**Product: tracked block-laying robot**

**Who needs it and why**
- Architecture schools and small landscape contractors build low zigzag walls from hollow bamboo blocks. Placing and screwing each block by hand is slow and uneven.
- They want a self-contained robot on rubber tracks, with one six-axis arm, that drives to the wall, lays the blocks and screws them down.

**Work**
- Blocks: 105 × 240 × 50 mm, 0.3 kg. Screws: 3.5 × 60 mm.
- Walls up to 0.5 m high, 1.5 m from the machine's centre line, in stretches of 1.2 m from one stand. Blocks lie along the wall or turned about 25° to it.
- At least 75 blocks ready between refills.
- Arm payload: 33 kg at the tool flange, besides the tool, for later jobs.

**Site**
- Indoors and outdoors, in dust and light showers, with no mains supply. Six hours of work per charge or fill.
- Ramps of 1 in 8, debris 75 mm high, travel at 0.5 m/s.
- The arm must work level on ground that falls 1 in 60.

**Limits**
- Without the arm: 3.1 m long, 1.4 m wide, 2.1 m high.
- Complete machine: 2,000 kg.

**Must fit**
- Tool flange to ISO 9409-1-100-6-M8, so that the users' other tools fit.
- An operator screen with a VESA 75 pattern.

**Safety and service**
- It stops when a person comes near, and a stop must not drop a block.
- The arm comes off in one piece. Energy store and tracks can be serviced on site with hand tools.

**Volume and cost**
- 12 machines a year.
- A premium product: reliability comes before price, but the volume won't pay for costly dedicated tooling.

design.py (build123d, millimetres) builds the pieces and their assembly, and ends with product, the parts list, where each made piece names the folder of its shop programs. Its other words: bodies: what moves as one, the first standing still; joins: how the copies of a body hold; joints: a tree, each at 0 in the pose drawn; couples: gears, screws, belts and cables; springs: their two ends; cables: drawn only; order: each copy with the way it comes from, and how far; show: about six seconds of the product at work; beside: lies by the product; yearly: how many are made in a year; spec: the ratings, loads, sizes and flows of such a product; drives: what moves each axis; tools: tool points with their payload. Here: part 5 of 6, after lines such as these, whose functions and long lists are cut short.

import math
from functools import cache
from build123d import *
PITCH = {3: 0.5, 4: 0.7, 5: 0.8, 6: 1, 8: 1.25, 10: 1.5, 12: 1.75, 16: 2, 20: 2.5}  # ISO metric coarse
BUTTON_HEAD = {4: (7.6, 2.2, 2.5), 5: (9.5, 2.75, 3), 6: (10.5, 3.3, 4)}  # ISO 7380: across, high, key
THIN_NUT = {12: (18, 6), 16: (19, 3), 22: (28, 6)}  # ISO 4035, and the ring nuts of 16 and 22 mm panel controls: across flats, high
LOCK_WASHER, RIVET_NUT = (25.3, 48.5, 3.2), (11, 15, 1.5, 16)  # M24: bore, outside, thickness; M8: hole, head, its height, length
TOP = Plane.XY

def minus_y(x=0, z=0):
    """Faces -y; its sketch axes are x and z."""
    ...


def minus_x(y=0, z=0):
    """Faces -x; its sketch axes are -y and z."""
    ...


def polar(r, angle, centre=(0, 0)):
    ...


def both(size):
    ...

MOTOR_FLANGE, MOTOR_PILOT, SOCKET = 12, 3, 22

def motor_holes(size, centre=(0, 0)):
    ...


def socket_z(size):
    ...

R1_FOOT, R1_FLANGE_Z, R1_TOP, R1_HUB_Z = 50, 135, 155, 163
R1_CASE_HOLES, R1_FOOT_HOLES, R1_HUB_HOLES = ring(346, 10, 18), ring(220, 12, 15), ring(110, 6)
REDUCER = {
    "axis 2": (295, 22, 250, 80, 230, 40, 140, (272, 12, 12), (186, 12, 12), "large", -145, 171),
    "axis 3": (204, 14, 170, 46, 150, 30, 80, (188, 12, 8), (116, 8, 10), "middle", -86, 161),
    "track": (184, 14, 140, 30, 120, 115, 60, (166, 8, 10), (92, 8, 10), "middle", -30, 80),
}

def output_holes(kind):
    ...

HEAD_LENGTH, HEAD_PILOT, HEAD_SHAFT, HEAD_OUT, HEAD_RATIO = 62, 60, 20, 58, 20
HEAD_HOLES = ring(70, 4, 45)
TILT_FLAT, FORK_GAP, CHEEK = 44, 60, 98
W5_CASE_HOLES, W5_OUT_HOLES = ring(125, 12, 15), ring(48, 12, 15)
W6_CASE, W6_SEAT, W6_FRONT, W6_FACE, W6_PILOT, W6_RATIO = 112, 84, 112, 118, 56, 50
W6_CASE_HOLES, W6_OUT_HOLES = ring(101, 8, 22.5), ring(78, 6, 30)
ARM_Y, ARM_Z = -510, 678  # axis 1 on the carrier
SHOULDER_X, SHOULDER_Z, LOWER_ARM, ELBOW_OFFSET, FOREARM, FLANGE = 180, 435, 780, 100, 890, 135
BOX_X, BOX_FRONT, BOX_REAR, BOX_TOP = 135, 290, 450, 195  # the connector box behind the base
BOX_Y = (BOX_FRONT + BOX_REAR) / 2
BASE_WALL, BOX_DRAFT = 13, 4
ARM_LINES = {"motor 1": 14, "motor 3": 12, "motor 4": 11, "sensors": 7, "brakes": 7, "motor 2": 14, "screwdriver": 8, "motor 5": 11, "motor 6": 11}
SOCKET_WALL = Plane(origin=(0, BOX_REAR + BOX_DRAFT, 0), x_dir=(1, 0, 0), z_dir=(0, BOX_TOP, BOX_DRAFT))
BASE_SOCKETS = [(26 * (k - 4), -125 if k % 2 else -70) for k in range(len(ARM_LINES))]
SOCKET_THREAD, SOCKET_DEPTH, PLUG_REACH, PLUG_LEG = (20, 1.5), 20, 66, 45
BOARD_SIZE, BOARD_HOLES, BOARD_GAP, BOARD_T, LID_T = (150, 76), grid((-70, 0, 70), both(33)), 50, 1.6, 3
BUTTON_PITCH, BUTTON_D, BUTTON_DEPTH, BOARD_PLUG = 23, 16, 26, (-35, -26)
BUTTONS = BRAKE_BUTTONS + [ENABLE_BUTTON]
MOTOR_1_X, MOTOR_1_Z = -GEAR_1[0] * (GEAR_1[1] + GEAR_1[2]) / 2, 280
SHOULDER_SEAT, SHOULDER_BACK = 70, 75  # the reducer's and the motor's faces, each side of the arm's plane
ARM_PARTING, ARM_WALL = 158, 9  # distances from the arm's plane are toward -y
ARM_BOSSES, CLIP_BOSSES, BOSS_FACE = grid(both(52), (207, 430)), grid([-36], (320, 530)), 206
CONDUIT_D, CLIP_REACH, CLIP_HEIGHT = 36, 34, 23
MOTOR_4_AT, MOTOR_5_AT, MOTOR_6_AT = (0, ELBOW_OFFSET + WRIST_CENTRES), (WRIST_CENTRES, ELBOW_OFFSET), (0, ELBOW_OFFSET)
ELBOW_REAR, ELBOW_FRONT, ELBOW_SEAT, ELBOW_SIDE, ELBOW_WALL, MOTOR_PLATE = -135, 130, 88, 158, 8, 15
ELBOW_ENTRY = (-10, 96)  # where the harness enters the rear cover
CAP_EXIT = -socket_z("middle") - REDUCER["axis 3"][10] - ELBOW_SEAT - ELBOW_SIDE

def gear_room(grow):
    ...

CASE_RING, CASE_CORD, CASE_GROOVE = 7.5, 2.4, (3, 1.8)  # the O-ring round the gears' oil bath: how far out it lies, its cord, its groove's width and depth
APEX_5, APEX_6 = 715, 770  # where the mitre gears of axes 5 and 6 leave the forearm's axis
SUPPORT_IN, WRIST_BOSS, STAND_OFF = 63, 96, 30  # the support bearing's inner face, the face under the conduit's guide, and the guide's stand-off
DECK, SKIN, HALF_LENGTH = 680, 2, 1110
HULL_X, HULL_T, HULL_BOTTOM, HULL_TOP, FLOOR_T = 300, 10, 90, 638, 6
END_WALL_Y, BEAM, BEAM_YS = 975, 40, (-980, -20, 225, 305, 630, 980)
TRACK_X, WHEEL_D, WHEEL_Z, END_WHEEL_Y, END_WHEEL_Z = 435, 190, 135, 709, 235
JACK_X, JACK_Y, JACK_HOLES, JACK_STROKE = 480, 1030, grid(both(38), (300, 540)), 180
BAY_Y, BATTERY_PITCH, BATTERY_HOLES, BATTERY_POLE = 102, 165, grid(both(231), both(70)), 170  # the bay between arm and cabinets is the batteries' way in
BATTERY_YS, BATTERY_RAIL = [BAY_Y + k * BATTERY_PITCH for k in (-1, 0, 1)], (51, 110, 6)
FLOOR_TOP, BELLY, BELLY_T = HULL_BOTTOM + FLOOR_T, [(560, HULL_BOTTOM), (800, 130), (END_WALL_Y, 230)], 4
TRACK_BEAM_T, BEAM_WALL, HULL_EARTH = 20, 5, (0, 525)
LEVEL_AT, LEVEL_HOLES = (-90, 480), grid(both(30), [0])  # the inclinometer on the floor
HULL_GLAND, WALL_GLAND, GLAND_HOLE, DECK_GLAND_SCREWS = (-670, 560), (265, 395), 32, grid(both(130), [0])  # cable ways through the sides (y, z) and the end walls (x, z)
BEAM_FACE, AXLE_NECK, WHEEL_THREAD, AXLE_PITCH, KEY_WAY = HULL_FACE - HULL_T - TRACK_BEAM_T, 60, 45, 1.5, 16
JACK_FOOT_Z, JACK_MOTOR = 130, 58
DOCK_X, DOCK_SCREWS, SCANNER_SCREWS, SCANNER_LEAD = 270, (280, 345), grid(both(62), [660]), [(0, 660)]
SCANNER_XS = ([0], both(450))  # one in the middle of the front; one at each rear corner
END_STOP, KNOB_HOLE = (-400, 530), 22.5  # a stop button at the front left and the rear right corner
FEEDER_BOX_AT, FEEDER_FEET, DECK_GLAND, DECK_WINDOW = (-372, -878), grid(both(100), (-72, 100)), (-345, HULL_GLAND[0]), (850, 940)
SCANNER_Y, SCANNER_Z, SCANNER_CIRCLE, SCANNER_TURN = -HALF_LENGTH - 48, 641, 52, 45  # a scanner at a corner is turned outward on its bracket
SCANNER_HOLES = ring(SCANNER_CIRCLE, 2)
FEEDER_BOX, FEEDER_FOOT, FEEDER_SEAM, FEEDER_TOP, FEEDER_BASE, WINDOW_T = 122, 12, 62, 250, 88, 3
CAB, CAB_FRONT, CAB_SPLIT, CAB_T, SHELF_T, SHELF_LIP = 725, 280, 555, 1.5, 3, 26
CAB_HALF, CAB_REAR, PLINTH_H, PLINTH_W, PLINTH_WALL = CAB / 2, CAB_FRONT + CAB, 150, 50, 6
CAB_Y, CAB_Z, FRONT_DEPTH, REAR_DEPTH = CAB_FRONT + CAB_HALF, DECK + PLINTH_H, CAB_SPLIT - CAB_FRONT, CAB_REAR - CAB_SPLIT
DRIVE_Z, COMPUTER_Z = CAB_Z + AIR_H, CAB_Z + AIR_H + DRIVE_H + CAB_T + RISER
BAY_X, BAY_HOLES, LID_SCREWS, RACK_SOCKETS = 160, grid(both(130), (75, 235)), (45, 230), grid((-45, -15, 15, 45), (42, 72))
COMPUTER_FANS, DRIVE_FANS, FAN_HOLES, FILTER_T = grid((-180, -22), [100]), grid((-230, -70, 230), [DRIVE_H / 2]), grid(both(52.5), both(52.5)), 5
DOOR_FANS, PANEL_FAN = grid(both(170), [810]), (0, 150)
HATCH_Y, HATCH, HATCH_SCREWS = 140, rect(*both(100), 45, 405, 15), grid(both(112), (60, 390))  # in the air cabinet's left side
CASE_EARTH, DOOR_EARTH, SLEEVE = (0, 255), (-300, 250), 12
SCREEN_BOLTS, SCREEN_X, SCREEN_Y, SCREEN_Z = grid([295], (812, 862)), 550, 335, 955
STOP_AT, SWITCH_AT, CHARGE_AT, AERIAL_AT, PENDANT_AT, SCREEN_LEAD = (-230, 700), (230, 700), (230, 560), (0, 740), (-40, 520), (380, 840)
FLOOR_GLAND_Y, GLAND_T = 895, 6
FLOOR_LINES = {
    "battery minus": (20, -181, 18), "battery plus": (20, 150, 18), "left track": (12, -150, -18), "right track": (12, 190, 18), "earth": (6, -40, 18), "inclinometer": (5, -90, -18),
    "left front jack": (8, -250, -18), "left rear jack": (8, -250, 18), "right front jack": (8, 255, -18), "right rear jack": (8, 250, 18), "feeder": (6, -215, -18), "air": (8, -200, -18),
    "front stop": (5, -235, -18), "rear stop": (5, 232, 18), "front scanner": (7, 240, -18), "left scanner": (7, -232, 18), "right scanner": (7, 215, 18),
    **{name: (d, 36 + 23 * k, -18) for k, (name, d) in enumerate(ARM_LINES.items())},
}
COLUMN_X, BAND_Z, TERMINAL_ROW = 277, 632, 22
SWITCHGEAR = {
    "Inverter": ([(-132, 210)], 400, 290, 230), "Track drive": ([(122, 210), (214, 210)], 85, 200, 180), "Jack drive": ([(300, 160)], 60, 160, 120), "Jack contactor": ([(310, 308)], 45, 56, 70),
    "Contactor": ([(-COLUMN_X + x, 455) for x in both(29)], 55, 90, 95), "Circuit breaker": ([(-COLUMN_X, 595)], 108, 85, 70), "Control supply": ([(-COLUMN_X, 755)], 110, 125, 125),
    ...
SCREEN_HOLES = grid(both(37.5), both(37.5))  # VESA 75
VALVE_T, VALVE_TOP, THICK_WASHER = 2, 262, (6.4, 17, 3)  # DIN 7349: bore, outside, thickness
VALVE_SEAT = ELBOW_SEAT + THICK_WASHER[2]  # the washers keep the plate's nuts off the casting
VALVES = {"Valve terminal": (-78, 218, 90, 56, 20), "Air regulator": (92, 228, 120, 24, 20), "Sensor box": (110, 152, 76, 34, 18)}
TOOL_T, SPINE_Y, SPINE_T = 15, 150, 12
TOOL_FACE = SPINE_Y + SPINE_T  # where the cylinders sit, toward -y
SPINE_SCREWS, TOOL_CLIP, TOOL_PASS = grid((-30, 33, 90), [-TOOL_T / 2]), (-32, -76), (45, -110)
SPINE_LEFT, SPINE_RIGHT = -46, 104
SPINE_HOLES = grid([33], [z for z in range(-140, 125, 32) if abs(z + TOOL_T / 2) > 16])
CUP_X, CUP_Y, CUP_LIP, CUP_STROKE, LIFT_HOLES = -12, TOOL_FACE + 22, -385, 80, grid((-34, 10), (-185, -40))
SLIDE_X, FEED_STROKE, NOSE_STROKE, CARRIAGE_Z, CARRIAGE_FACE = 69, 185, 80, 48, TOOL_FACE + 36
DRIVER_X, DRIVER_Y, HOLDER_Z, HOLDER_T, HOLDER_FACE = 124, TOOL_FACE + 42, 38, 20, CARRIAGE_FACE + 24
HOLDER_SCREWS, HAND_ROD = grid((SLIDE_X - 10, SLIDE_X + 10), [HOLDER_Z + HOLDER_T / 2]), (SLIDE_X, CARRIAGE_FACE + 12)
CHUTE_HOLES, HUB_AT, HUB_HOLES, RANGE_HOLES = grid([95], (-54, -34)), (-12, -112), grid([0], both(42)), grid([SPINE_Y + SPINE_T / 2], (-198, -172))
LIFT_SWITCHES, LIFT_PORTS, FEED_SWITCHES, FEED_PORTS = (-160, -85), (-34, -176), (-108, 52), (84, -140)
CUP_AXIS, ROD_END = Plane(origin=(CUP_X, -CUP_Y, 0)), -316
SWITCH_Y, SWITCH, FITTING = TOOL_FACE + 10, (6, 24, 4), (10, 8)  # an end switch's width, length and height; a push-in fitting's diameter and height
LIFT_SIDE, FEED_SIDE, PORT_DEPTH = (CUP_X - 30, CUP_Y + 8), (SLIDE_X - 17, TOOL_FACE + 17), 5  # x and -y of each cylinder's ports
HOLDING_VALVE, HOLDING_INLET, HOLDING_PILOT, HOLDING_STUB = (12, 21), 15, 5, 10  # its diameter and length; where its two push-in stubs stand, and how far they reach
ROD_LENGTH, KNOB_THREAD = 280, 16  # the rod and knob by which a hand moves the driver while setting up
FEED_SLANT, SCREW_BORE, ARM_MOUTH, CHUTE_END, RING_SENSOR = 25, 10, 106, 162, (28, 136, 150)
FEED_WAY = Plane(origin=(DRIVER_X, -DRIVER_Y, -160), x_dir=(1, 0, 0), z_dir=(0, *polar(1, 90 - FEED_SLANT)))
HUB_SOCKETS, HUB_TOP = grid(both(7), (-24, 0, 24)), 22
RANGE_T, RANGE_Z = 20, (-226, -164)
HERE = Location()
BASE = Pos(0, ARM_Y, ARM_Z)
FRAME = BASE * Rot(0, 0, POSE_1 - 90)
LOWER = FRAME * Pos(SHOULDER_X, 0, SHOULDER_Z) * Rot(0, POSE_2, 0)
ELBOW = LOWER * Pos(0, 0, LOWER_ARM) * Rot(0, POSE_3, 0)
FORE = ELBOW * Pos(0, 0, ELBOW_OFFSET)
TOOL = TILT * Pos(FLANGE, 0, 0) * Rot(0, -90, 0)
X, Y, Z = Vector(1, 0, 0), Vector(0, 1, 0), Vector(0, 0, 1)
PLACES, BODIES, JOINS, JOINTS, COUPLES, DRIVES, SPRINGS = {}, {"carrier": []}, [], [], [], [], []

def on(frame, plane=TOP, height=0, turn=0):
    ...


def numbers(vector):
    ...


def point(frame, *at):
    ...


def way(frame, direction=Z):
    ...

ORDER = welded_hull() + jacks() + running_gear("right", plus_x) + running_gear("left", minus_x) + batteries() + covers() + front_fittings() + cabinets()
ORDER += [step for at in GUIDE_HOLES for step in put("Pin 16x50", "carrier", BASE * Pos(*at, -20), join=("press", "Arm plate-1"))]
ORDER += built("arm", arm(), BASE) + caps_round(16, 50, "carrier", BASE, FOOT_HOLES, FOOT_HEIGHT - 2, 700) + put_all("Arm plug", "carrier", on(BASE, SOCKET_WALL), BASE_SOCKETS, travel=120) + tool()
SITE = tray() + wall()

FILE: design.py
# ---------------------------------------------------------------- Pieces

WHITE, BLACK, DARK = "#f0f0f0 paint", "black paint", "#30343a paint"
S235, DC01, AL, AL_SHEET, IRON, CAST_AL, GEAR_STEEL = "mild steel S235", "steel DC01", "aluminium 6061-T6", "aluminium 5052-H32", "ductile iron", "aluminium A356", "alloy steel 42CrMo4"
MADE = [
    (S235, BLACK, ["Hull side", "Track beam", "Hull floor", "Bulkhead", "End wall", "Tension lug", "Arm plate", "Cross beam", "Outrigger", "Side rail", "End shell", "Rear shell", "Scanner bracket", "Belly plate", "Battery rail", "Idler clamp"]),
    (S235, DARK, ["Plinth rail", "Plinth side", "Riser", "Screen bracket"]),
    (S235, WHITE, ["Inverter rail"]),
    (DC01, WHITE, ["End panel", "Apron", "Skirt", "Right front deck", "Left front deck", "Right rear deck", "Left rear deck", "Feeder tray", "Feeder hood", "Box lid", "Valve plate",
                   "Air cabinet", "Drive case", "Computer case", "Case floor", "Case lid", "Rear cabinet", "Rear floor", "Rear roof", "Rear door", "Mounting plate", "Service panel",
                   "Bay deck", "Drive hatch", "Fan plate", "Case cover", "Top cover", "Front hood", "Vent hood"]),
    ("rubber EPDM", "black rubber", ["Rub strip"]),
    ("acrylic", "#202428 plastic", ["Feeder window", "Window plug"]),
    (AL, DARK, ["Road wheel", "Idler wheel", "Sprocket drum", "Inner drum", "Hub cap", "Tilt housing"]),
    (AL, WHITE, ["Motor plate", "Shoulder cap", "Dock post", "Dock arm"]),
    (AL, "aluminium", ["Cartridge", "Tool plate", "Tool spine", "Driver holder", "Tray post", "Tray foot", "Tray long rail", "Tray top rail", "Tray short rail"]),
    (AL_SHEET, "aluminium", ["Tray floor", "Tray back"]),
    (GEAR_STEEL, "zinc steel", ["Axle", "Idler axle"]),
    (S235, "steel", ["Bearing spacer", "Tube spacer"]),
    ("spring steel", "steel", ["Nose spring"]),
    ("steel C45", "zinc steel", ["Jack foot", "Centring ring"]),
    ("steel C45", "blackened steel", ["Trunnion", "Tool flange"]),
    ("steel C45", "steel", ["Drive tube", "Drive shaft"]),
    ("wear steel 450 HB", BLACK, ["Sprocket"]),
    (GEAR_STEEL, "blackened steel", ["Centre gear", "Axis 1 pinion", "Axis 4 gear", "Axis 4 pinion", "Axis 5 gear", "Axis 5 pinion"]),
    (IRON, WHITE, ["Base", "Turning frame", "Lower arm"]),
    (CAST_AL, WHITE, ["Elbow housing", "Gear case", "Forearm", "Wrist housing"]),
    ("PA12", WHITE, ["Motor hood", "Elbow cap", "Elbow cover", "Motor 3 cap", "Wrist cover"]),
    ("FR4", "green", ["Brake board"]),
    ("steel C45", "steel", ["Seal sleeve"]),
]


def threads(points, m, mouth, floor, at=TOP, male=False):
    return [{"male": male, "d": m, "pitch": PITCH[m], "from": numbers(at.from_local_coords((u, v, mouth))), "to": numbers(at.from_local_coords((u, v, floor)))} for u, v in points]


def unit(name, finish, parts):
    """A bought unit: for each of its pieces the grams, then its threads and a finish of its own if it has them."""
    return {piece: {"bought": name, "finish": more[1] if len(more) > 1 else finish, "grams": grams, **({"threads": more[0]} if more and more[0] else {})} for piece, (grams, *more) in parts.items()}


def single(piece, name, finish, grams, tapped=None, **words):
    return {piece: {**unit(name, finish, {piece: (grams, tapped)})[piece], **words}}


def servo_unit(size, name, grams):
    return unit(name, "black paint", {f"{size} motor {part}": (share * grams, None, finish) for part, share, finish in (("stator", 0.6, BLACK), ("rotor", 0.22, "steel"), ("brake", 0.13, DARK), ("resolver", 0.05, BLACK))})


def reducer_unit(piece, kind, name, grams):
    high, m, size, motor_z = REDUCER[kind][5], REDUCER[kind][8][2], *REDUCER[kind][9:11]
    flange = threads(motor_holes(size), 8, motor_z, motor_z + 16) if size == "middle" else None
    return unit(name, "steel", {f"{piece} case": (0.35 * grams, flange, DARK if kind == "track" else WHITE), f"{piece} output": (0.63 * grams, threads(output_holes(kind), m, high, high - 2.2 * m)), f"{piece} input": (0.02 * grams,)})


def air_port(x, y, z):
    return threads([(y, z)], 5, -x, -x - PORT_DEPTH, minus_x())


def fine_thread(d, pitch, start, end, male=True):
    return [{"male": male, "d": d, "pitch": pitch, "from": [0, 0, start], "to": [0, 0, end]}]


PANEL_THREAD, BUTTON_THREAD = fine_thread(22, 1.5, 0, -14), fine_thread(BUTTON_D, 1, 0, -14)
STANDARD = {"Cap screw": "ISO4762", "Button screw": "ISO7380", "Set screw": "ISO4026", "Hex bolt": "ISO4017", "Thin nut": "ISO4035", "Nut": "ISO4032", "Lock nut": "ISO7040", "Pin": "ISO2338",
            "Threaded rod": "ROD", "Clinch nut": "CLINCH", "Clinch stud": "STUD", "O-ring": "ORING", "Magnet": "MAGNET"}
BOUGHT = {
    **{piece: {"bought": f"{STANDARD[kind]} {size}", **({"finish": "zinc steel"} if kind == "Cap screw" else {})} for piece in PLACES for kind, _, size in [piece.rpartition(" ")] if kind in STANDARD},
    "Nut M24": {"bought": f"ISO4032 M24x{AXLE_PITCH}"},
    **{piece: {"bought": f"spring pin ISO8752 {piece.split()[-1]}", "finish": "blackened steel", "grams": 0.06 * int(piece.split("x")[-1])} for piece in PLACES if piece.startswith("Spring pin")},
    **single("Wheel nut", "self-locking slotted round nut M45 x 1.5", "zinc steel", 140, fine_thread(WHEEL_THREAD, AXLE_PITCH, 0, 13, False)),
    **single("Lock washer", "wide wedge-lock washer pair for M24", "zinc steel", 33),
    **single("Thick washer", "thick washer DIN 7349 for M6", "zinc steel", 4.6),
    **single("Rivet nut", "knurled flat-head rivet nut M8", "zinc steel", 6, threads([(0, 0)], 8, -6, -RIVET_NUT[3])),
    **single("Blind rivet", "blind rivet ISO15977 4 x 8", "aluminium", 0.6, set=True),
    **single("Skirt lock", "slotted panel screw M5 x 8 with 28 mm head", "zinc steel", 24, threads([(0, 0)], 5, 0, -8, male=True)),
    **single("Riser sleeve", "spacer sleeve 12 x 6.6 x 50", "zinc steel", 31),
    **single("Needle bearing", "drawn-cup needle bearing HK2010", "steel", 12),
    **single("Journal pin", "hardened dowel pin ISO8734 20x40", "steel", 98),
    **unit("eccentric belt tension roller 28 x 13 with one flange", "steel", {"Roller hub": (32,), "Tension roller": (30,)}),
    **unit("sealed ball bearing 6001-2RS", "steel", {"Inner ring 6001": (7,), "Outer ring 6001": (15,)}),
    **unit("sealed ball bearing 6004-2RS", "steel", {"Inner ring 6004": (22,), "Outer ring 6004": (47,)}),
    **unit("sealed ball bearing 6210-2RS", "steel", {"Inner ring 6210": (145,), "Outer ring 6210": (315,)}),
    **unit("angular-contact ball bearing 7016", "steel", {"Inner ring 7016": (290,), "Outer ring 7016": (560,)}),
    **unit("sealed ball bearing 61817-2RS", "steel", {"Inner ring 61817": (95,), "Outer ring 61817": (175,)}),
    **servo_unit("Large", "AC servo motor 400 V 4.5 kW 14.3 N m, 5000 rpm at most, with shaft seal, 24 V brake and multi-turn absolute resolver", 15000),
    **servo_unit("Middle", "AC servo motor 400 V 2 kW 6.4 N m, 5000 rpm at most, with shaft seal, 24 V brake and multi-turn absolute resolver", 6500),
    **servo_unit("Small", "AC servo motor 400 V 1 kW 3.2 N m, 5000 rpm at most, with shaft seal, 24 V brake and multi-turn absolute resolver", 3300),
    **unit("hollow cycloidal reducer size 200, 33.86:1, 1960 N m", "steel", {"Reducer 1 carrier": (37000, threads(R1_FOOT_HOLES, 12, R1_FOOT, R1_FOOT + 26)), "Reducer 1 case": (16000, None, WHITE),
                                                                          "Reducer 1 input": (2600, threads(R1_HUB_HOLES, 8, R1_HUB_Z, R1_HUB_Z - 18))}),
    **reducer_unit("Reducer 2", "axis 2", "cycloidal reducer size 380 with input clamp, 171:1, 3720 N m", 44000),
    **reducer_unit("Reducer 3", "axis 3", "sealed cycloidal reducer size 100 with motor flange and input clamp, 161:1, 1000 N m", 15000),
    **reducer_unit("Wheel drive", "track", "sealed planetary wheel drive gearbox with input clamp, 80:1, 1400 N m", 19000),
    **unit("sealed low-backlash planetary gearbox size 80 with input clamp, 20:1, 120 N m", "aluminium", {"Gearhead case": (1400, threads(motor_holes("small"), 5, -HEAD_LENGTH, 14 - HEAD_LENGTH) + threads(HEAD_HOLES, 6, 0, -13)),
                                                                   "Gearhead output": (500, None, "steel"), "Gearhead input": (100, None, "steel")}),
    **unit("high-torque strain wave reducer size 32, 80:1, 153 N m (395 N m peak)", "steel", {"Reducer 5 case": (1800,), "Reducer 5 output": (950, threads(W5_OUT_HOLES, 6, TILT_FLAT, TILT_FLAT + 15)), "Reducer 5 input": (450,)}),
    **unit("strain wave reducer size 32 flat, 50:1, 75 N m", DARK, {"Reducer 6 case": (1200,), "Reducer 6 output": (900, threads(W6_OUT_HOLES, 6, W6_FACE, W6_FACE - 13)), "Reducer 6 input": (300,)}),
    **single("Tube mitre gear", "mitre gear module 2, 24 teeth, bore 20", "steel", 130),
    **single("Mitre gear", "mitre gear module 2, 24 teeth, bore 12", "steel", 125),
    **single("Mitre shaft", "mitre gear module 2, 24 teeth, on a 12 mm shaft", "steel", 175),
    **single("Pulley", "timing pulley HTD 5M, 24 teeth, bore 12", "aluminium", 48),
    **single("Axis 5 belt", "timing belt HTD 470-5M-12", "black rubber", 20, material="rubber"),
    **single("Axis 6 belt", "timing belt HTD 360-5M-12", "black rubber", 15, material="rubber"),
    **single("Shaft coupling", "rigid clamp coupling 16 x 12", "blackened steel", 165),
    **single("Shaft bush", "sintered bronze bush 12 x 15 x 16", "bronze", 7),
    **single("Frame seal", "radial shaft seal 70 x 90 x 10 NBR", "black rubber", 35, material="rubber NBR"),
    **single("Nose seal", "radial shaft seal 100 x 130 x 10 NBR", "black rubber", 70, material="rubber NBR"),
    **single("Tube seal", "radial shaft seal 22 x 38 x 7 NBR", "black rubber", 9, material="rubber NBR"),
    **single("Shaft seal", "radial shaft seal 12 x 24 x 7 NBR", "black rubber", 4, material="rubber NBR"),
    **{piece: {"bought": f"cable grommet {piece.split()[1]}", "finish": "black rubber", "material": "rubber EPDM", "grams": 3} for piece in PLACES if piece.startswith("Grommet")},
    **single("Gear case ring", f"O-ring {round(gear_room(CASE_RING).length / math.pi - CASE_CORD)} x {CASE_CORD} NBR", "black rubber", 4, material="rubber NBR"),
    **single("Conduit clip", "conduit clip for 36 mm", "black plastic", 20),
    **single("Conduit guide", "sliding guide ring for 36 mm conduit, bore 41, flared", "black plastic", 22),
    **single("Stand-off", f"hexagon stand-off M6 x {STAND_OFF}, male and female", "blackened steel", 58, threads([(0, 0)], 6, 0, -10, male=True) + threads([(0, 0)], 6, STAND_OFF, STAND_OFF - 12)),
    **single("Board spacer", f"hexagon spacer M3 x {BOARD_GAP}", "brass", 8, threads([(0, 0)], 3, 0, BOARD_GAP)),
    **single("Track", "rubber track belt 250 x 72 x 49 with steel cords and inserts", "black rubber", 52000, material="rubber"),

    **unit("electric screw jack actuator 48 V 300 W, 10 kN, self-locking, with encoder and end switches", DARK, {"Jack case": (9500, threads(JACK_HOLES, 10, END_WALL_Y + HULL_T - JACK_Y, END_WALL_Y + HULL_T - JACK_Y + 19, minus_y())),
                                                                               "Jack ram": (4500, threads([(0, 0)], 12, JACK_FOOT_Z + 34, JACK_FOOT_Z + 62), "chrome")}),
    **single("Battery module", "LiFePO4 battery 51.2 V 100 Ah, 150 A (250 A for 10 s), with fuse, protection board and thermistor", DARK, 44000),
    **single("Laser scanner", "safety laser scanner 24 V 4 W, 275 degrees, two channels", "#2a2c40 plastic", 350, threads(SCANNER_HOLES, 4, 0, 9)),
    **single("Feeder foot", "rubber foot 28 x 12 with steel sleeve", "black rubber", 9, material="rubber"),
    **single("Screw feeder", "vibratory screw feeder 24 V 40 W, bowl 200, with blow gate and air manifold", "aluminium", 7500),
    **single("Compressor", "oil-free compressor 230 V 750 W, 8 bar, with thermal cut-out", "aluminium", 9500),
    **single("Air receiver", "air receiver 10 l with pressure switch, safety valve, drain, filter, regulator and 24 V dump valve", "#2858a8 paint", 7000),
    **single("Axis drive unit", "three-axis servo drive 400 V with rectifier, brake resistor, safe torque off and safe position", DARK, 8500),
    **single("Arm computer", "robot controller 24 V 90 W", DARK, 5000),
    **single("Site computer", "industrial computer 24 V 65 W", DARK, 4500),
    **single("Fan", "fan 24 V 3 W 120 mm", "black plastic", 160, threads(FAN_HOLES, 4, 0, 25)),
    **single("Inverter", "fan-cooled inverter 48 V to 400 V three-phase and 230 V, 15 kVA (30 kVA for 3 s), with soft start", "#2858a8 paint", 38000),
    **single("Track drive", "servo drive 400 V 2 kW with safe torque off", DARK, 2600),
    **single("Jack drive", "four-channel motor controller 48 V 10 A with two-channel safe torque off", DARK, 900),
    **single("Jack contactor", "DC safety contactor 60 V 50 A with 24 V coil and mirror contact", "grey plastic", 350),
    **single("Contactor", "contactor 24 V coil, 32 A", "grey plastic", 480),
    **single("Main fuse", "fuse holder with 400 A fuse", "grey plastic", 600),
    **single("Battery contactor", "DC contactor 500 A with 48 V coil", "black plastic", 650),
    **single("Branch fuses", "DC fuse block: 2 A, 30 A, 30 A and 40 A fuses", "grey plastic", 350),
    **single("Control fuses", "24 V fuse block: three 2 A, two 6 A, 16 A and 20 A fuses", "grey plastic", 300),
    **single("Driver relay", "safety relay 24 V coil, 25 A DC", "grey plastic", 150),
    **single("Circuit breaker", "four-pole circuit breaker 25 A with 30 mA type B residual-current trip", "grey plastic", 650),
    **single("Earth bar", "earth terminal bar, ten ways", "brass", 250),
    **single("Charging socket", "two-pole panel socket 22 mm, 30 A, with cap", "black plastic", 40, PANEL_THREAD),
    **single("Safety controller", "safety controller 24 V with safe zone monitoring of six axes, relay and digital outputs", "#e0c020 plastic", 800),
    **single("Control supply", "DC converter 48 V to 24 V 40 A", "aluminium", 1300),
    **single("Operator screen", "touch panel 24 V 12 W", "#3c4440 plastic", 1200, threads(SCREEN_HOLES, 4, 0, 10)),
    **single("Stop button", "emergency stop button 22 mm, two channels", "red plastic", 70, PANEL_THREAD),
    **single("Main switch", "key switch 22 mm for the battery's contactor", "black plastic", 70, PANEL_THREAD),
    **single("Ring nut", "ring nut M22x1.5 of a panel control", "black plastic", 3, fine_thread(22, 1.5, 0, THIN_NUT[22][1], False)),
    **{piece: single(piece, "momentary push button 16 mm, spring return, normally open, IP67, 24 V 5 A", finish, 14, BUTTON_THREAD)[piece] for piece, finish in (("Brake button", "steel"), ("Enabling button", "#e0c020 plastic"))},
    **single("Button nut", "ring nut M16x1 of a push button", "zinc steel", 2, fine_thread(BUTTON_D, 1, 0, THIN_NUT[BUTTON_D][1], False)),
    **single("Arm socket", "M23 bulkhead socket, keyed, IP67", "zinc steel", 70, fine_thread(*SOCKET_THREAD, 0, -10) + fine_thread(23, 1, 22, 8)),
    **single("Arm plug", "M23 angled plug, keyed, IP67", "zinc steel", 150, fine_thread(23, 1, 10, 22, False)),
    **single("Aerial", "panel aerial 22 mm", "black plastic", 40, PANEL_THREAD),
    **single("Radio pendant", "radio pendant with emergency stop, enabling switch and its own cell", "#e0c020 plastic", 600),
    **single("Radio receiver", "safety radio receiver 24 V, two channels", "grey plastic", 300),
    **single("Inclinometer", "two-axis inclinometer 24 V, 0.05 degree", "aluminium", 120),
    **single("Floor gland plate", "split cable gland frame with rubber inserts, 26 ways", "black plastic", 520),
    **single("Deck gland plate", "split cable gland frame with rubber inserts, nine ways", "black plastic", 300),
    **single("Fan filter", "fan filter 120 mm with finger guard", "black plastic", 25),
    **single("Valve terminal", "valve terminal 24 V: monitored soft-start and exhaust valve ahead of two 5/2 valves with exhaust throttles; on its live side a normally open vacuum ejector with non-return valve, blow-off and vacuum switch", "#b8c4d8 plastic", 340),
    **single("Holding valve", "pilot-operated non-return valve M5 with manual vent", "aluminium", 18, threads([(0, 0)], 5, 0, -PORT_DEPTH + 1, male=True)),
    **single("Air regulator", "in-line pressure regulator 6 bar", "aluminium", 110),
    **single("Sensor box", "sensor distribution box 24 V, four M8 sockets", "grey plastic", 80),
    **unit("air cylinder 32 x 80 with non-rotating rod and two end switches", "aluminium", {"Lift cylinder barrel": (900, air_port(*LIFT_SIDE, LIFT_PORTS[1])), "Lift cylinder rod": (420, threads([(0, 0)], 10, ROD_END, ROD_END + 16, CUP_AXIS), "steel")}),
    **unit("bellows suction cup 80 mm on its stem", "steel", {"Cup stem": (110, threads([(0, 0)], 10, ROD_END, ROD_END + 12, male=True)), "Suction cup": (45, None, "black rubber")}),
    **unit(f"guided rodless air cylinder 20 x {FEED_STROKE} with two end switches", DARK, {"Feed cylinder barrel": (640, air_port(*FEED_SIDE, FEED_PORTS[1])), "Feed cylinder carriage": (90, threads(HOLDER_SCREWS, 5, CARRIAGE_FACE, CARRIAGE_FACE - 9, minus_y()), "aluminium")}),
    **unit("screwdriver spindle with geared DC motor 24 V 200 W, 600 rpm, and built-in controller", "#2860b0 plastic", {"Screwdriver body": (950,), "Screwdriver spindle": (200, None, "blackened steel")}),
    **single("Rod knob", "cylindrical knob M12, 20 x 56", "aluminium", 40, threads([(0, 0)], 12, 0, KNOB_THREAD + 3)),
    **unit("screw feed nose with jaws, on its guide rods", "blackened steel", {"Nose guide": (150, None, "aluminium"), "Screw nose": (700,)}),
    **single("Screw chute", "feed hose holder 14 mm with inductive ring sensor 24 V", "aluminium", 70),
    **single("Sensor hub", "sensor hub 24 V, six M8 sockets", "grey plastic", 70),
    **single("Range sensor", "laser distance sensor 24 V 1 W", "#404448 plastic", 60),
    **single("Block", "hollow bamboo block 105 x 240 x 50", "#e09030 paint", 260, material="bamboo", prop=True),
}
PIECES = {**{piece: {"folder": piece.lower().replace(" ", "_"), "material": material, "finish": finish} for material, finish, names in MADE for piece in names}, **BOUGHT}

# ---------------------------------------------------------------- Cables and tubes: a line is a list of (body, point, direction)

SHEATH, PLUS, POWER, GREY, EARTH, AIR, PURPLE, TIE = "black rubber", "red rubber", "orange rubber", "grey plastic", "#80b020 plastic", "#3a62d0 plastic", "#453880 plastic", "white plastic"
BEND = 3.1  # the least bend radius, in diameters


def spots(body, frame, *points):
    return [(body, (frame * Pos(at)).position) for at in points]


def on_carrier(*points):
    return spots("carrier", HERE, *points)


def on_frame(*points):
    return spots("frame", FRAME, *points)


def on_arm(*points):
    return spots("lower arm", LOWER, *points)


def on_elbow(*points):
    return spots("elbow", ELBOW, *points)


def on_tool(*points):
    return spots("tool", TOOL, *points)


def apart(stops):
    return stops[:1] + [b for a, b in zip(stops, stops[1:]) if (b[1] - a[1]).length > 1]


def laid(r, corners):
    """Straight runs from corner to corner, with bends of radius r."""
    corners = apart(corners)
    ways = [(b[1] - a[1]).normalized() for a, b in zip(corners, corners[1:])]
    line = [(*corners[0], ways[0])]
    for (body, at), before, after in zip(corners[1:], ways, ways[1:]):
        leg = max(r * math.tan(math.radians(before.get_angle(after)) / 2), 2)
        line += [(body, at - before * leg, before), (body, at + after * leg, after)] * (before != after)
    return line + [(*corners[-1], ways[-1])]


def abreast(line, side, r, angle):
    """A line that keeps its place round a bundle's centre line; the angle counts from side."""
    (u, v), before, shifted = polar(r, angle), line[0][2], []
    side = (side - before * side.dot(before)).normalized()
    for body, at, direction in line:
        side, before = side - (before + direction) * (side.dot(direction) / (1 + before.dot(direction))), direction
        shifted.append((body, at + side * u + direction.cross(side) * v, direction))
    return shifted


def onward(line, reach):
    """The corners with which a run leaves the end of a line."""
    body, at, direction = line[-1]
    return [(body, at), (body, at + direction * reach)]


def toward(line, reach):
    """The corners with which a run meets the start of a line."""
    body, at, direction = line[0]
    return [(body, at - direction * reach), (body, at)]


def cable(d, finish, line):
    return {"d": d, "finish": finish, "through": [[body, numbers(at), numbers(direction)] for body, at, direction in apart(line)]}


def wire(d, finish, corners):
    return cable(d, finish, laid(BEND * d, corners))


def tie(finish, d, body, at, direction):
    """A cable tie round a bundle of diameter d."""
    loop = [Vector(Plane(origin=(0, 0, 0), z_dir=direction).from_local_coords(polar(1, 90 * k))) for k in range(5)]
    return cable(2, finish, [(body, at + out * (d / 2 + 1), direction.cross(out)) for out in loop])


# ---------------------------------------------------------------- Wiring of the cabinets and the carrier

AIR_PORT_Z, DRIVE_PORT_Z, COMPUTER_PORT_Z = CAB_Z + 420, CAB_Z + 570, CAB_Z + 800  # where loose leads pass the rear cabinet's windows
POLE_Z, DUCT_X, DUCT_Z = FLOOR_TOP + 318, 275, 479
LINK_BOW = 40  # the links between the battery modules leave their poles at this angle, and lie in a slack bow
RECEIVER_PORTS = [Vector(BAY_X + x, CAB_FRONT + 175, CAB_Z + SHELF_T + 392) for x in (-20, 0, 20)]
FEEDER_PORTS = [Vector(FEEDER_BOX_AT[0] + x, FEEDER_BOX_AT[1] + y, DECK + FEEDER_FOOT + 32) for x, y in ((21, FEEDER_BASE), (33, FEEDER_BASE), (56, FEEDER_BASE), (FEEDER_BASE, -56))]


def fan_lead(fan, z, port, x):
    """From the hub of a fan in a case's front, between the case's two units."""
    lane = CAB_FRONT + 44
    return [(fan[0], lane - 13, z + fan[1]), (fan[0], lane, z + fan[1]), (x, lane, port)]


# The corners of a lead from a stud, contact, fan or port to where it turns toward its lane
ENDS = {
    **{name: [(at[0] + u, CAB_REAR - 50, CAB_Z + at[1])] for name, at, u in (("key in", SWITCH_AT, -5), ("key out", SWITCH_AT, 5), ("charge plus", CHARGE_AT, 5), ("charge minus", CHARGE_AT, -5),
                                                                              ("door stop", STOP_AT, 0), ("aerial", AERIAL_AT, 0))},
    **{f"door fan {k + 1}": [(x, CAB_REAR - CAB_T - 24, CAB_Z + z)] for k, (x, z) in enumerate(DOOR_FANS)},
    **{f"drive fan {k + 1}": fan_lead(fan, DRIVE_Z, DRIVE_PORT_Z, 12 * k - 32 + 36 * (k == 2)) for k, fan in enumerate(DRIVE_FANS)},
    **{f"computer fan {k + 1}": fan_lead(fan, COMPUTER_Z, COMPUTER_PORT_Z, 32 * k - 16) for k, fan in enumerate(COMPUTER_FANS)},
    "panel fan": [(x, CAB_FRONT + HATCH_Y, z) for x, z in ((30 - CAB_HALF, CAB_Z + PANEL_FAN[1]), (-310, CAB_Z + PANEL_FAN[1]), (-310, AIR_PORT_Z), (-190, AIR_PORT_Z))],
    **{name: [(CASE_EARTH[0], CAB_FRONT + CASE_EARTH[1], z) for z in (floor + 12, port)]
       for name, floor, port in (("air stud", CAB_Z, AIR_PORT_Z), ("drive stud", DRIVE_Z, DRIVE_PORT_Z), ("computer stud", COMPUTER_Z, COMPUTER_PORT_Z))},
    "door stud": [(DOOR_EARTH[0], CAB_REAR - 12, CAB_Z + DOOR_EARTH[1])],
    **{name: [port] for name, port in zip(("pressure switch", "dump valve", "air outlet"), RECEIVER_PORTS)},
    "screen": [(x, CAB_SPLIT + y, CAB_Z + z) for x, y, z in ((SCREEN_X - 80, SCREEN_Y + 22, SCREEN_Z - 82), (SCREEN_X - 80, SCREEN_Y + 22, SCREEN_LEAD[1]), (CAB_HALF + 20, *SCREEN_LEAD), (300, *SCREEN_LEAD))],
}
INVERTER, FUSE, BATTERY_SWITCH, BRANCH, BREAKER, SUPPLY, FUSES, SAFETY, BAR = (f"{name}-1" for name in (
    "Inverter", "Main fuse", "Battery contactor", "Branch fuses", "Circuit breaker", "Control supply", "Control fuses", "Safety controller", "Earth bar"))
# Diameter, finish, the two ends, and the lane: the y at which the line runs across the cabinet
LINKS = [
    # 51.2 V: the key closes the battery contactor, and every thin wire has a fuse of its own
    (20, PLUS, FUSE, "battery plus", 835), (5, SHEATH, INVERTER, SUPPLY, 895), (4, SHEATH, INVERTER, BATTERY_SWITCH, 855), (20, SHEATH, INVERTER, "battery minus", 830),
    (8, PLUS, FUSE, BRANCH, 870), (20, PLUS, FUSE, BATTERY_SWITCH, 745), (4, PLUS, BRANCH, "key in", 770), (4, PLUS, "key out", BATTERY_SWITCH, 775), (8, PLUS, BATTERY_SWITCH, BRANCH, 715),
    (6, PLUS, BRANCH, "charge plus", 705), (6, SHEATH, INVERTER, "charge minus", 860), (6, PLUS, BRANCH, "Jack contactor-1", 775), (6, SHEATH, INVERTER, "Jack drive-1", 925), (5, PLUS, BRANCH, SUPPLY, 740),
    (6, PLUS, "Jack contactor-1", "Jack drive-1", 785), (4, EARTH, BAR, INVERTER, 905), (20, PLUS, BATTERY_SWITCH, INVERTER, 935),
    # 400 V and 230 V
    (13, GREY, INVERTER, BREAKER, 890), (8, GREY, BREAKER, "pressure switch", 810), (13, GREY, BREAKER, "Contactor-1", 755), (4, GREY, SAFETY, "Contactor-2", 850), (10, GREY, "Contactor-2", "Track drive-1", 825),
    (13, GREY, "Contactor-1", "Contactor-2", 745), (10, GREY, "Axis drive unit-1", "Axis drive unit-2", 820), (4, GREY, SAFETY, "Contactor-1", 830), (10, GREY, "Track drive-1", "Track drive-2", 815),
    (13, GREY, "Contactor-2", "Axis drive unit-1", 805),
    # 24 V
    (8, GREY, SUPPLY, FUSES, 750), (3, SHEATH, FUSES, "panel fan", 750), (3, SHEATH, FUSES, "door fan 1", 785), (3, SHEATH, FUSES, "door fan 2", 695), (3, SHEATH, FUSES, "drive fan 1", 680),
    (3, SHEATH, FUSES, "drive fan 2", 845), (3, SHEATH, FUSES, "drive fan 3", 680), (3, SHEATH, FUSES, "computer fan 1", 680), (3, SHEATH, FUSES, "computer fan 2", 760),
    (6, GREY, FUSES, "Arm computer-1", 700), (6, GREY, FUSES, "Site computer-1", 845), (8, GREY, FUSES, SAFETY, 760), (8, GREY, FUSES, "Driver relay-1", 695),
    # The stop circuit, and what the safety controller switches
    (5, GREY, SAFETY, "door stop", 930), (5, GREY, SAFETY, "front stop", 795), (5, GREY, SAFETY, "rear stop", 815), (7, GREY, SAFETY, "front scanner", 880), (7, GREY, SAFETY, "left scanner", 795),
    (7, GREY, SAFETY, "right scanner", 890), (4, GREY, SAFETY, "Jack contactor-1", 795),
    (5, GREY, SAFETY, "Radio receiver-1", 830), (5, SHEATH, "Radio receiver-1", "aerial", 870), (4, GREY, SAFETY, "Driver relay-1", 805), (4, GREY, SAFETY, "dump valve", 730), (6, SHEATH, SAFETY, "feeder", 855),
    (7, GREY, SAFETY, "Axis drive unit-1", 925), (7, GREY, SAFETY, "Axis drive unit-2", 850), (6, GREY, SAFETY, "Track drive-1", 805), (6, GREY, SAFETY, "Track drive-2", 815), (6, GREY, SAFETY, "Jack drive-1", 905),
    (7, GREY, SAFETY, "brakes", 735), (7, SHEATH, SAFETY, "sensors", 770), (8, SHEATH, "Driver relay-1", "screwdriver", 950),
    # The field bus
    (6, GREY, "Arm computer-1", SAFETY, 855), (6, GREY, "Arm computer-1", "Site computer-1", 685), (6, SHEATH, "Site computer-1", "screen", 935), (5, GREY, "Arm computer-1", "inclinometer", 770),
    (6, GREY, "Arm computer-1", "Axis drive unit-1", 685), (6, GREY, "Axis drive unit-1", "Axis drive unit-2", 800), (6, GREY, "Axis drive unit-2", "Track drive-1", 810),
    (6, GREY, "Track drive-1", "Track drive-2", 820), (6, GREY, "Track drive-2", "Jack drive-1", 810),
    # The motors
    (14, POWER, "Axis drive unit-1", "motor 1", 885), (12, POWER, "Axis drive unit-1", "motor 3", 800), (14, POWER, "Axis drive unit-1", "motor 2", 920),
    (11, POWER, "Axis drive unit-2", "motor 4", 700), (11, POWER, "Axis drive unit-2", "motor 5", 835), (11, POWER, "Axis drive unit-2", "motor 6", 700),
    (12, POWER, "Track drive-1", "left track", 900), (12, POWER, "Track drive-2", "right track", 845),
    (8, SHEATH, "Jack drive-1", "left front jack", 945), (8, SHEATH, "Jack drive-1", "left rear jack", 960), (8, SHEATH, "Jack drive-1", "right front jack", 730), (8, SHEATH, "Jack drive-1", "right rear jack", 955),
    # Earth and air
    (4, EARTH, BAR, "door stud", 840), (4, EARTH, BAR, "air stud", 650), (4, EARTH, BAR, "drive stud", 650), (4, EARTH, BAR, "computer stud", 660), (6, EARTH, BAR, "earth", 940), (8, AIR, "air outlet", "air", 845),
]


def terminal(copy, k):
    """The k-th terminal or socket of a unit."""
    piece, _, number = copy.rpartition("-")
    place = PLACES[piece][int(number) - 1]
    if piece not in SWITCHGEAR:
        return point(place, RACK_SOCKETS[k][0], 257, RACK_SOCKETS[k][1])
    _, width, height, depth = SWITCHGEAR[piece]
    columns = math.ceil(sum(link[2:4].count(copy) for link in LINKS) / 2)
    return point(place, (width - 8) * ((k // 2 + 0.5) / columns - 0.5), height / 2 - 2 - (k % 2 + 0.5) * TERMINAL_ROW, depth + 10)


def through_wall(x, y, side, end, u, v):
    """Along the hull's side, beneath the bulkheads and beside the batteries, to the grommet in an end wall."""
    across, z = side * (WALL_GLAND[0] + u), WALL_GLAND[1] + v
    return [(x, y, z), *([(across, 780, z)] if end < 0 else []), (across, end * (END_WALL_Y + HULL_T / 2), z), (across, end * JACK_Y, z)]


def under_the_deck(name, x, y):
    """The corners of a line from its hole in the cabinet's floor to its end."""
    side, end = math.copysign(1, x), -1 if "front" in name else 1
    if name in ARM_LINES:
        k = list(ARM_LINES).index(name)
        z, (u, v) = DUCT_Z + 17 * k, BASE_SOCKETS[k]
        drop = ARM_Y + BOX_REAR + BOX_DRAFT + PLUG_REACH
        return [(x, y, z), (DUCT_X, 760, z), (DUCT_X, drop, z), (u, drop, z), (u, drop, ARM_Z + 12), point(on(BASE, SOCKET_WALL), u, v + PLUG_LEG, PLUG_REACH)]
    if "battery" in name:
        return [(x, y, POLE_Z), (side * BATTERY_POLE, BATTERY_YS[-1] + 18, POLE_Z)]
    if "track" in name:
        socket = side * (HULL_X + REDUCER["track"][10] + socket_z("middle"))
        return [(x, y, 365), (socket, END_WHEEL_Y, 365), (socket, END_WHEEL_Y, END_WHEEL_Z + SOCKET / 2)]
    if "jack" in name:
        return through_wall(x, y, side, end, 0, -6) + [(side * 400, end * JACK_Y, WALL_GLAND[1] - 6), (side * 400, end * JACK_Y, 610), (side * (JACK_X - JACK_MOTOR / 2), end * JACK_Y, 610)]
    if "stop" in name:
        across, z = -end * END_STOP[0], END_STOP[1]
        return through_wall(x, y, side, end, 5, 6)[:-1] + [(side * (WALL_GLAND[0] + 5), end * 1010, WALL_GLAND[1] + 6), (across * 0.9, end * 1010, z), (across, end * (HALF_LENGTH - 60), z), (across, end * (HALF_LENGTH - 50), z)]
    if "scanner" in name:
        z, across, behind_the_jack = SCANNER_LEAD[0][1], side * SCANNER_XS[end > 0][-1], HALF_LENGTH - 35
        rise = [(side * 300, behind_the_jack, 560), (side * 300, behind_the_jack, z), (across, behind_the_jack, z)] if across else [(0, -JACK_Y, 560), (0, -JACK_Y, z)]
        return through_wall(x, y, side, end, -4, 6) + rise + [(across, end * (-SCANNER_Y - 38), z)]
    if name in ("feeder", "air"):
        port = FEEDER_PORTS[name == "air"]
        low, high = WALL_GLAND[1] - 30 + (port.X - DECK_GLAND[0]), HULL_GLAND[1] + (port.X - DECK_GLAND[0])
        return [(x, y, low), (-WALL_GLAND[0], 600, low), (-WALL_GLAND[0], -320, low), (port.X + 135, HULL_GLAND[0], high), (port.X, HULL_GLAND[0], high), (port.X, HULL_GLAND[0], port.Z), port]
    at, top = {"earth": (HULL_EARTH, BUTTON_HEAD[6][1]), "inclinometer": (LEVEL_AT, 26)}[name]
    return [(x, y, 320), (*at, 320), (*at, FLOOR_TOP + top)]


def cabinet_wiring():
    runs, taken = [], []
    for d, finish, *ends, lane in LINKS:
        halves = []
        for end in ends:
            if end in FLOOR_LINES:
                _, x, y = FLOOR_LINES[end]
                halves.append([(x, FLOOR_GLAND_Y + y, CAB_Z + SHELF_T + GLAND_T + BEND * d)] + under_the_deck(end, x, FLOOR_GLAND_Y + y))
            else:
                corners = [Vector(at) for at in ENDS.get(end) or [terminal(end, taken.count(end))]]
                halves.append([(corners[-1].X, lane, corners[-1].Z)] + corners[::-1])
            taken.append(end)
        runs.append(wire(d, finish, on_carrier(*halves[0][::-1], *halves[1])))
    for x, finish in zip(both(BATTERY_POLE), (SHEATH, PLUS)):
        (u, v), bow = polar(18, 90 + math.copysign(LINK_BOW, x)), math.copysign(BATTERY_PITCH / 2 * math.tan(math.radians(LINK_BOW)), x)
        runs += [wire(20, finish, on_carrier((x + u, a + v, POLE_Z), (x - bow, (a + b) / 2, POLE_Z), (x + u, b - v, POLE_Z))) for a, b in zip(BATTERY_YS, BATTERY_YS[1:])]
    shelf_z, y = CAB_Z + SHELF_T, CAB_FRONT + 150
    runs.append(wire(8, GREY, on_carrier((BAY_X - 30, y, shelf_z + 380), (-BAY_X, y - 25, shelf_z + 380), (-BAY_X, y - 25, shelf_z + 152))))
    return runs + [wire(10, AIR, on_carrier((113 - BAY_X, y, shelf_z + 170), (BAY_X - 100, y, shelf_z + 170)))]


# ---------------------------------------------------------------- Harness of the arm

# Eight cables rise in a ring through reducer 1, and twist there; six go on in a loop over the shoulder's hub, where its turning changes their length least
TRUNK_RING, TRUNK_R = ["motor 5", "motor 2", "sensors", "motor 3", "motor 1", "motor 4", "screwdriver", "motor 6"], 18
RISER_LINE = laid(62, spots("carrier", BASE, (0, 285, 45), (0, 240, 45), (0, 170, -30), (0, 0, -30), (0, 0, 60))) + laid(0, on_frame((0, 0, 200), (0, 0, 245)))
SHOULDER_LOOP = laid(56, on_frame((0, 0, 245), (0, 0, 325), (-22, -130, 300), (-8, -252, 232), (70, -252, 325)))
# The four cables of motors 3 to 6 lie in a wave inside the lower arm, which pays out as the elbow folds
INNER_RING, INNER_R, SLEEVE_D = ["motor 6", "motor 5", "motor 3", "motor 4"], 8.5, 32
INSIDE_THE_ARM = laid(47, on_arm((0, -238, 100), (0, -238, 168), (0, -160, 226), (48, -160, 330), (-48, -160, 440), (48, -160, 560), (-60, -ARM_PARTING, 640), (-92, -ARM_PARTING, 658)))
INNER_SLEEVE = laid(100, onward(INSIDE_THE_ARM, 52) + on_elbow((-196, -108, 38)))
# The conduit on the lower arm's outer face carries the screw hose, and beside it the air, the sensors' cable and the screwdriver's
CLIP_X, CLIP_Y, HOSE_D, HOSE_BEND = CLIP_BOSSES[0][0] + CLIP_REACH, -BOSS_FACE - CLIP_HEIGHT, 14, 105  # a screw of 3.5 x 60 passes bends of R 95 in the hose's 10 mm bore
ON_THE_ARM = laid(0, on_arm((CLIP_X, CLIP_Y, 270), (CLIP_X, CLIP_Y, CLIP_BOSSES[1][1] + 10)))
TO_ELBOW = laid(110, onward(ON_THE_ARM, 80) + on_arm((-125, -215, 740)) + on_elbow((-210, -135, 85)))
CONDUIT_PLACES = {"hose": (7, 0), "screwdriver": (10.5, 85), "sensors": (11, 180), "air": (10.5, 235)}
# The tool's conduit keeps clear of the lower arm's sweep, and slides through the wrist's guide, so that its loop serves axes 4, 5 and 6.
# The loop swings across under the forearm
# It is 770 long, and pays out until 515 lie between the guide and the tool's clip; within the limits that the controller keeps, bends of R 80 need 505 there
DRESS_Y, TOOL_RING, TOOL_R = -97, 7, 11
WRIST_CLIP, TOOL_CLIP_AT = Vector(APEX_5, -CLIP_REACH, -WRIST_BOSS - STAND_OFF - CLIP_HEIGHT), Vector(TOOL_CLIP[0], TOOL_CLIP[1] - CLIP_REACH, CLIP_HEIGHT)
FOREARM_LOOP = laid(HOSE_BEND, on_elbow((232, DRESS_Y, 12)) + spots("forearm", FORE, (390, 205, -375), (535, -55, -250), WRIST_CLIP - X * 42, WRIST_CLIP + X * 10))
WRIST_LOOP = laid(110, onward(FOREARM_LOOP, 27) + on_tool(TOOL_CLIP_AT - X * 85, TOOL_CLIP_AT + X * 10))


def in_trunk(name):
    return abreast(RISER_LINE + SHOULDER_LOOP, X, TRUNK_R, 45 * TRUNK_RING.index(name))


def in_conduit(name):
    return abreast(ON_THE_ARM + TO_ELBOW, Vector(way(LOWER, X)), *CONDUIT_PLACES[name])


def in_dress(k):
    return abreast(FOREARM_LOOP + WRIST_LOOP, Y, TOOL_R, 360 * k / TOOL_RING)


def base_socket(name, reach=0):
    return spots("carrier", on(BASE, SOCKET_WALL), (*BASE_SOCKETS[list(ARM_LINES).index(name)], -SOCKET_DEPTH - reach))


def from_base(name):
    """From the inside of a socket through axis 1 and round the shoulder."""
    (body, at), = base_socket(name)
    return [(body, at, -Y)] + in_trunk(name)


def brake_leads():
    """The board's supply, its lead to each button, and its lead to the brake pair in each motor's socket."""
    lid = BASE * Pos(0, BOX_Y, BOX_TOP)
    runs = [wire(4, GREY, spots("carrier", lid, (*at, 11 - BOARD_GAP), (*at, LID_T - BUTTON_DEPTH))) for at in BUTTONS]
    for k, name in enumerate(["brakes"] + [f"motor {axis}" for axis in range(1, 7)]):
        plug = BOARD_PLUG[0] + 4 * k - 10, BOARD_PLUG[1]
        runs.append(wire(3, GREY, base_socket(name) + base_socket(name, 14) + spots("carrier", lid, (*plug, -BOARD_GAP - 40), (*plug, -BOARD_GAP - BOARD_T - 11))))
    return runs


def arm_wiring():
    runs, rise = [cable(SLEEVE_D, SHEATH, INNER_SLEEVE)], 1 + len(RISER_LINE)
    top, side = MOTOR_1_Z - socket_z("large"), SHOULDER_BACK - socket_z("large")
    for name, corners in (("motor 1", [(-48, 0, 400), (-48, 0, top), (MOTOR_1_X + SOCKET / 2, 0, top)]), ("motor 2", [(10, 200, 385), (40, side, SHOULDER_Z), (SHOULDER_X - SOCKET / 2, side, SHOULDER_Z)])):
        line, d = from_base(name)[:rise], ARM_LINES[name]
        runs.append(cable(d, SHEATH, line + laid(BEND * d, onward(line, 50) + on_frame(*corners))))
    cap, back, (y, z) = ELBOW_SIDE + CAP_EXIT, ELBOW_FRONT + socket_z("small"), ELBOW_ENTRY
    ends = {"motor 3": [(-235, -30, 150), (-225, 130, 60), (-150, cap, 0), (-SOCKET / 2, cap, 0)],
            "motor 4": [(-235, y, z + 8), (back - HEAD_LENGTH, y, z + 8), (back - HEAD_LENGTH, 0, MOTOR_4_AT[1] - SOCKET / 2)],
            "motor 5": [(-245, y + 7, z - 4), (-125, y + 7, z - 4), (-85, *MOTOR_5_AT), (back - SOCKET / 2, *MOTOR_5_AT)],
            "motor 6": [(-228, y - 7, z - 4), (-130, y - 7, z - 4), (-80, *MOTOR_6_AT), (back - SOCKET / 2, *MOTOR_6_AT)]}
    for k, name in enumerate(INNER_RING):
        d, inside = ARM_LINES[name], abreast(INSIDE_THE_ARM + INNER_SLEEVE, Vector(way(LOWER, X)), INNER_R, 90 * k)
        runs.append(cable(d, SHEATH, from_base(name) + inside + laid(BEND * d, onward(inside, 20) + on_elbow(*ends[name]))))
    return runs + brake_leads()


def valve_port(name, u, v, depth):
    """On an edge of what the valve plate carries: every line lies flat on the plate, inside the lower arm's sweep."""
    return Vector(VALVES[name][0] + u, -VALVE_SEAT - VALVE_T - depth, VALVES[name][1] + v)


def from_feeder(d, r, port, first, loop, over_the_hub):
    """A long loop lies loose on the deck, and pays out round the base as axis 1 turns."""
    low, (near, far, rear, front) = DECK + d / 2 + 3, loop
    deck = on_carrier(port, *first, (near, -560, low), (near, rear, low), (far, rear, low), (far, front, low + 20), (-190, front - 35, DECK + 75))
    return laid(r, deck + over_the_hub)


def elbow_wiring():
    """The air and the sensors' cable to the valve plate, and the leads on that plate."""
    conduit = in_conduit("air")
    supply = from_feeder(8, 60, FEEDER_PORTS[3], [FEEDER_PORTS[3] + X * 95, (-225, -770, DECK + 9), (-298, -660, DECK + 7)], (-298, -552, -105, -715), on_frame((-15, -285, 195)) + on_arm((25, -268, 0), (-8, -268, 150)) + toward(conduit, 45))
    inlet = valve_port("Air regulator", -48, 0, 14)
    runs = [cable(8, PURPLE, supply + conduit + laid(40, onward(conduit, 40) + on_elbow((-275, -100, 200), (-190, inlet.Y, 254), (-20, inlet.Y, 254), inlet - X * 25, inlet)))]
    conduit, inlet = in_conduit("sensors"), valve_port("Sensor box", -10, 17, 8)
    over_the_hub = laid(60, onward(from_base("sensors"), 40) + on_arm((-22, -262, 130)) + toward(conduit, 45))
    runs.append(cable(7, SHEATH, from_base("sensors") + over_the_hub + conduit + laid(25, onward(conduit, 25) + on_elbow((-160, -100, 253), (-10, -99, 253), (25, -99, 205), inlet + Z * 32, inlet))))
    outlet, inlet = valve_port("Air regulator", 28, -12, 15), valve_port("Valve terminal", 33, -22, 15)
    runs.append(wire(6, AIR, on_elbow(outlet, (outlet.X, outlet.Y, inlet.Z), inlet)))
    outlet, inlet = valve_port("Sensor box", -26, 6, 8), valve_port("Valve terminal", 33, 16, 8)
    runs.append(wire(5, SHEATH, on_elbow(outlet, outlet - X * 45, inlet + X * 25, inlet)))
    strap = on_elbow((250, DRESS_Y - 22, 8), (250, DRESS_Y - 12, -24), (252, DRESS_Y + 24, -24), *((255, *polar(88, angle, MOTOR_6_AT)) for angle in range(-90, 151, 40)), (250, DRESS_Y - 22, 30))
    ties = [tie(SHEATH, CONDUIT_D, *on_arm((CLIP_X, CLIP_Y, z))[0], Vector(way(LOWER))) for z in range(350, 510, 30)]
    return runs + ties + [wire(5, SHEATH, strap), cable(CONDUIT_D, SHEATH, ON_THE_ARM + TO_ELBOW)]

def tool_wiring():
    runs, leave = [cable(CONDUIT_D, SHEATH, FOREARM_LOOP + WRIST_LOOP)], len(ON_THE_ARM)
    (lift_x, lift_y), (feed_x, feed_y), (x, y) = (CUP_X - 30, -CUP_Y - 8), (SLIDE_X - 21, -TOOL_FACE - 17), TOOL_PASS
    web, hub_y = SPINE_HOLES[0][0], HUB_TOP - SPINE_Y
    # Five tubes from the valves, by their place in the conduit: two to each cylinder, and the vacuum to the cup
    tubes = {
        2: on_tool((lift_x + 45, lift_y, 32), (lift_x - 4, lift_y, 32), (lift_x - 4, lift_y, LIFT_PORTS[0] + 5)),
        3: on_tool((4, lift_y - 10, 42), (lift_x - HOLDING_INLET, lift_y - 10, 42), (lift_x - HOLDING_INLET, lift_y, LIFT_PORTS[1] + HOLDING_STUB)),
        1: on_tool((web, -125, 52), (web, feed_y, 52), (feed_x, feed_y, FEED_PORTS[0] - 5)),
        5: on_tool((x - 5, y - 4, 14), (x - 5, y - 4, -108), (web, -138, -108), (web, feed_y, -108), (FEED_SIDE[0] - HOLDING_INLET, feed_y, FEED_PORTS[1] + HOLDING_STUB)),
        6: on_tool((x + 4, y + 5, 18), (x + 4, y + 5, -170)) + spots("cup", TOOL, (38, -85, -270), (0, -110, ROD_END - 10), (CUP_X, 14 - CUP_Y, ROD_END - 10)),
    }
    bundle = laid(60, on_elbow((-28, -106, 148), (30, -106, 128), (130, -106, 84), (190, DRESS_Y - 4, 48)))
    for n, (k, end) in enumerate(tubes.items()):
        port, flat, dress = valve_port("Valve terminal", 11 * n - 26, -28, 12), abreast(bundle, Y, 6, 360 * k / TOOL_RING), in_dress(k)
        runs.append(cable(6, AIR, laid(19, on_elbow(port, port - Z * 16) + toward(flat, 4)) + flat + dress + laid(19, onward(dress, 22) + end)))
    runs += [tie(TIE, 18, *bundle[k]) for k in (0, 2, 4)]
    # A pilot tube from each cylinder's upper fitting opens its holding valve
    for (side, out), (upper, lower) in ((LIFT_SIDE, LIFT_PORTS), (FEED_SIDE, FEED_PORTS)):
        runs.append(wire(4, AIR, on_tool(*((side - HOLDING_PILOT, -out - reach, z) for reach, z in ((FITTING[0] / 2, upper), (23, upper), (23, lower), (HOLDING_STUB, lower))))))
    port, dress, inlet = valve_port("Sensor box", -20, -17, 12), in_dress(4), Vector(HUB_AT[0], 12 - SPINE_Y, HUB_AT[1] + 36)
    end = on_tool((x - 3, y + 3, 8), (x - 3, y + 3, -36), inlet + Z * 40, inlet)
    runs.append(cable(6, SHEATH, laid(19, on_elbow(port, port - Z * 30) + toward(dress, 60)) + dress + laid(19, onward(dress, 22) + end)))
    # Four end switches, the range sensor and the screw's ring sensor, each to a socket of the hub
    switch, ring_at = SWITCH[1] / 2, FEED_WAY.from_local_coords((0, RING_SENSOR[0] / 2, sum(RING_SENSOR[1:]) / 2))
    leads = [[(SPINE_LEFT - RANGE_T / 2, 31 - TOOL_FACE, -185), (SPINE_LEFT - RANGE_T / 2, -112, -185)],
             *([(lift_x - SWITCH[2], -SWITCH_Y, z + 6), (-60, -SWITCH_Y, z + 6), (-60, -112, z + 6)] for z in LIFT_SWITCHES),
             [(feed_x + 2, -SWITCH_Y, FEED_SWITCHES[0] + switch), (web, -SWITCH_Y, -76), (web, -104, -76)],
             [ring_at, (DRIVER_X, -96, -52)],
             [(feed_x + 2, -SWITCH_Y, FEED_SWITCHES[1] - switch), (web, -SWITCH_Y, 20), (web, -128, 20), (x + 5, y - 6, 6), (x + 5, y - 6, -50)]]
    for lead, (u, v) in zip(leads, [(-7, 24), (-7, 0), (-7, -24), (7, 24), (7, 0), (7, -24)]):
        runs.append(wire(3, SHEATH, on_tool(*lead, (HUB_AT[0] + u, hub_y + 16, HUB_AT[1] - v), (HUB_AT[0] + u, hub_y, HUB_AT[1] - v))))
    # The screwdriver's cable and the screw hose take the short way under the elbow
    conduit, dress = in_conduit("screwdriver"), in_dress(0)
    over_the_hub = laid(60, onward(from_base("screwdriver"), 40) + on_arm((10, -256, 130)) + toward(conduit, 45))
    short_way = laid(60, onward(conduit[:leave], 30) + on_arm((20, -245, 660)) + on_elbow((120, -225, 10)) + toward(dress, 75))
    end = on_tool((20, -136, 70)) + spots("carriage", TOOL, (116, -140, 215), (114, -146, 272), (DRIVER_X, -DRIVER_Y, 272), (DRIVER_X, -DRIVER_Y, 228))
    runs.append(cable(8, SHEATH, from_base("screwdriver") + over_the_hub + conduit[:leave] + short_way + dress + laid(26, onward(dress, 24) + end)))
    conduit = in_conduit("hose")[:leave]
    supply = from_feeder(HOSE_D, HOSE_BEND, FEEDER_PORTS[2], [FEEDER_PORTS[2] + Y * 100], (-316, -532, -125, -700), on_frame((0, -290, 190)) + on_arm((45, -268, 0), (22, -268, 150)) + toward(conduit, 45))
    short_way = laid(HOSE_BEND, onward(conduit, 30) + on_arm((24, -255, 660)) + on_elbow((70, -235, 25)) + toward(FOREARM_LOOP, 92))
    # The hose leaves the conduit behind the wrist's guide, and reaches the chute in a wide half turn behind the flange
    chute = [("tool", Vector(point(on(TOOL, FEED_WAY, CHUTE_END))), -Vector(way(on(TOOL, FEED_WAY))))]
    round_the_flange = laid(HOSE_BEND, onward(FOREARM_LOOP, 70) + on_tool((-100, 125, 36), (DRIVER_X, 125, 48)) + toward(chute, 70))
    return runs + [cable(HOSE_D, PURPLE, supply + conduit + short_way + FOREARM_LOOP + round_the_flange)]
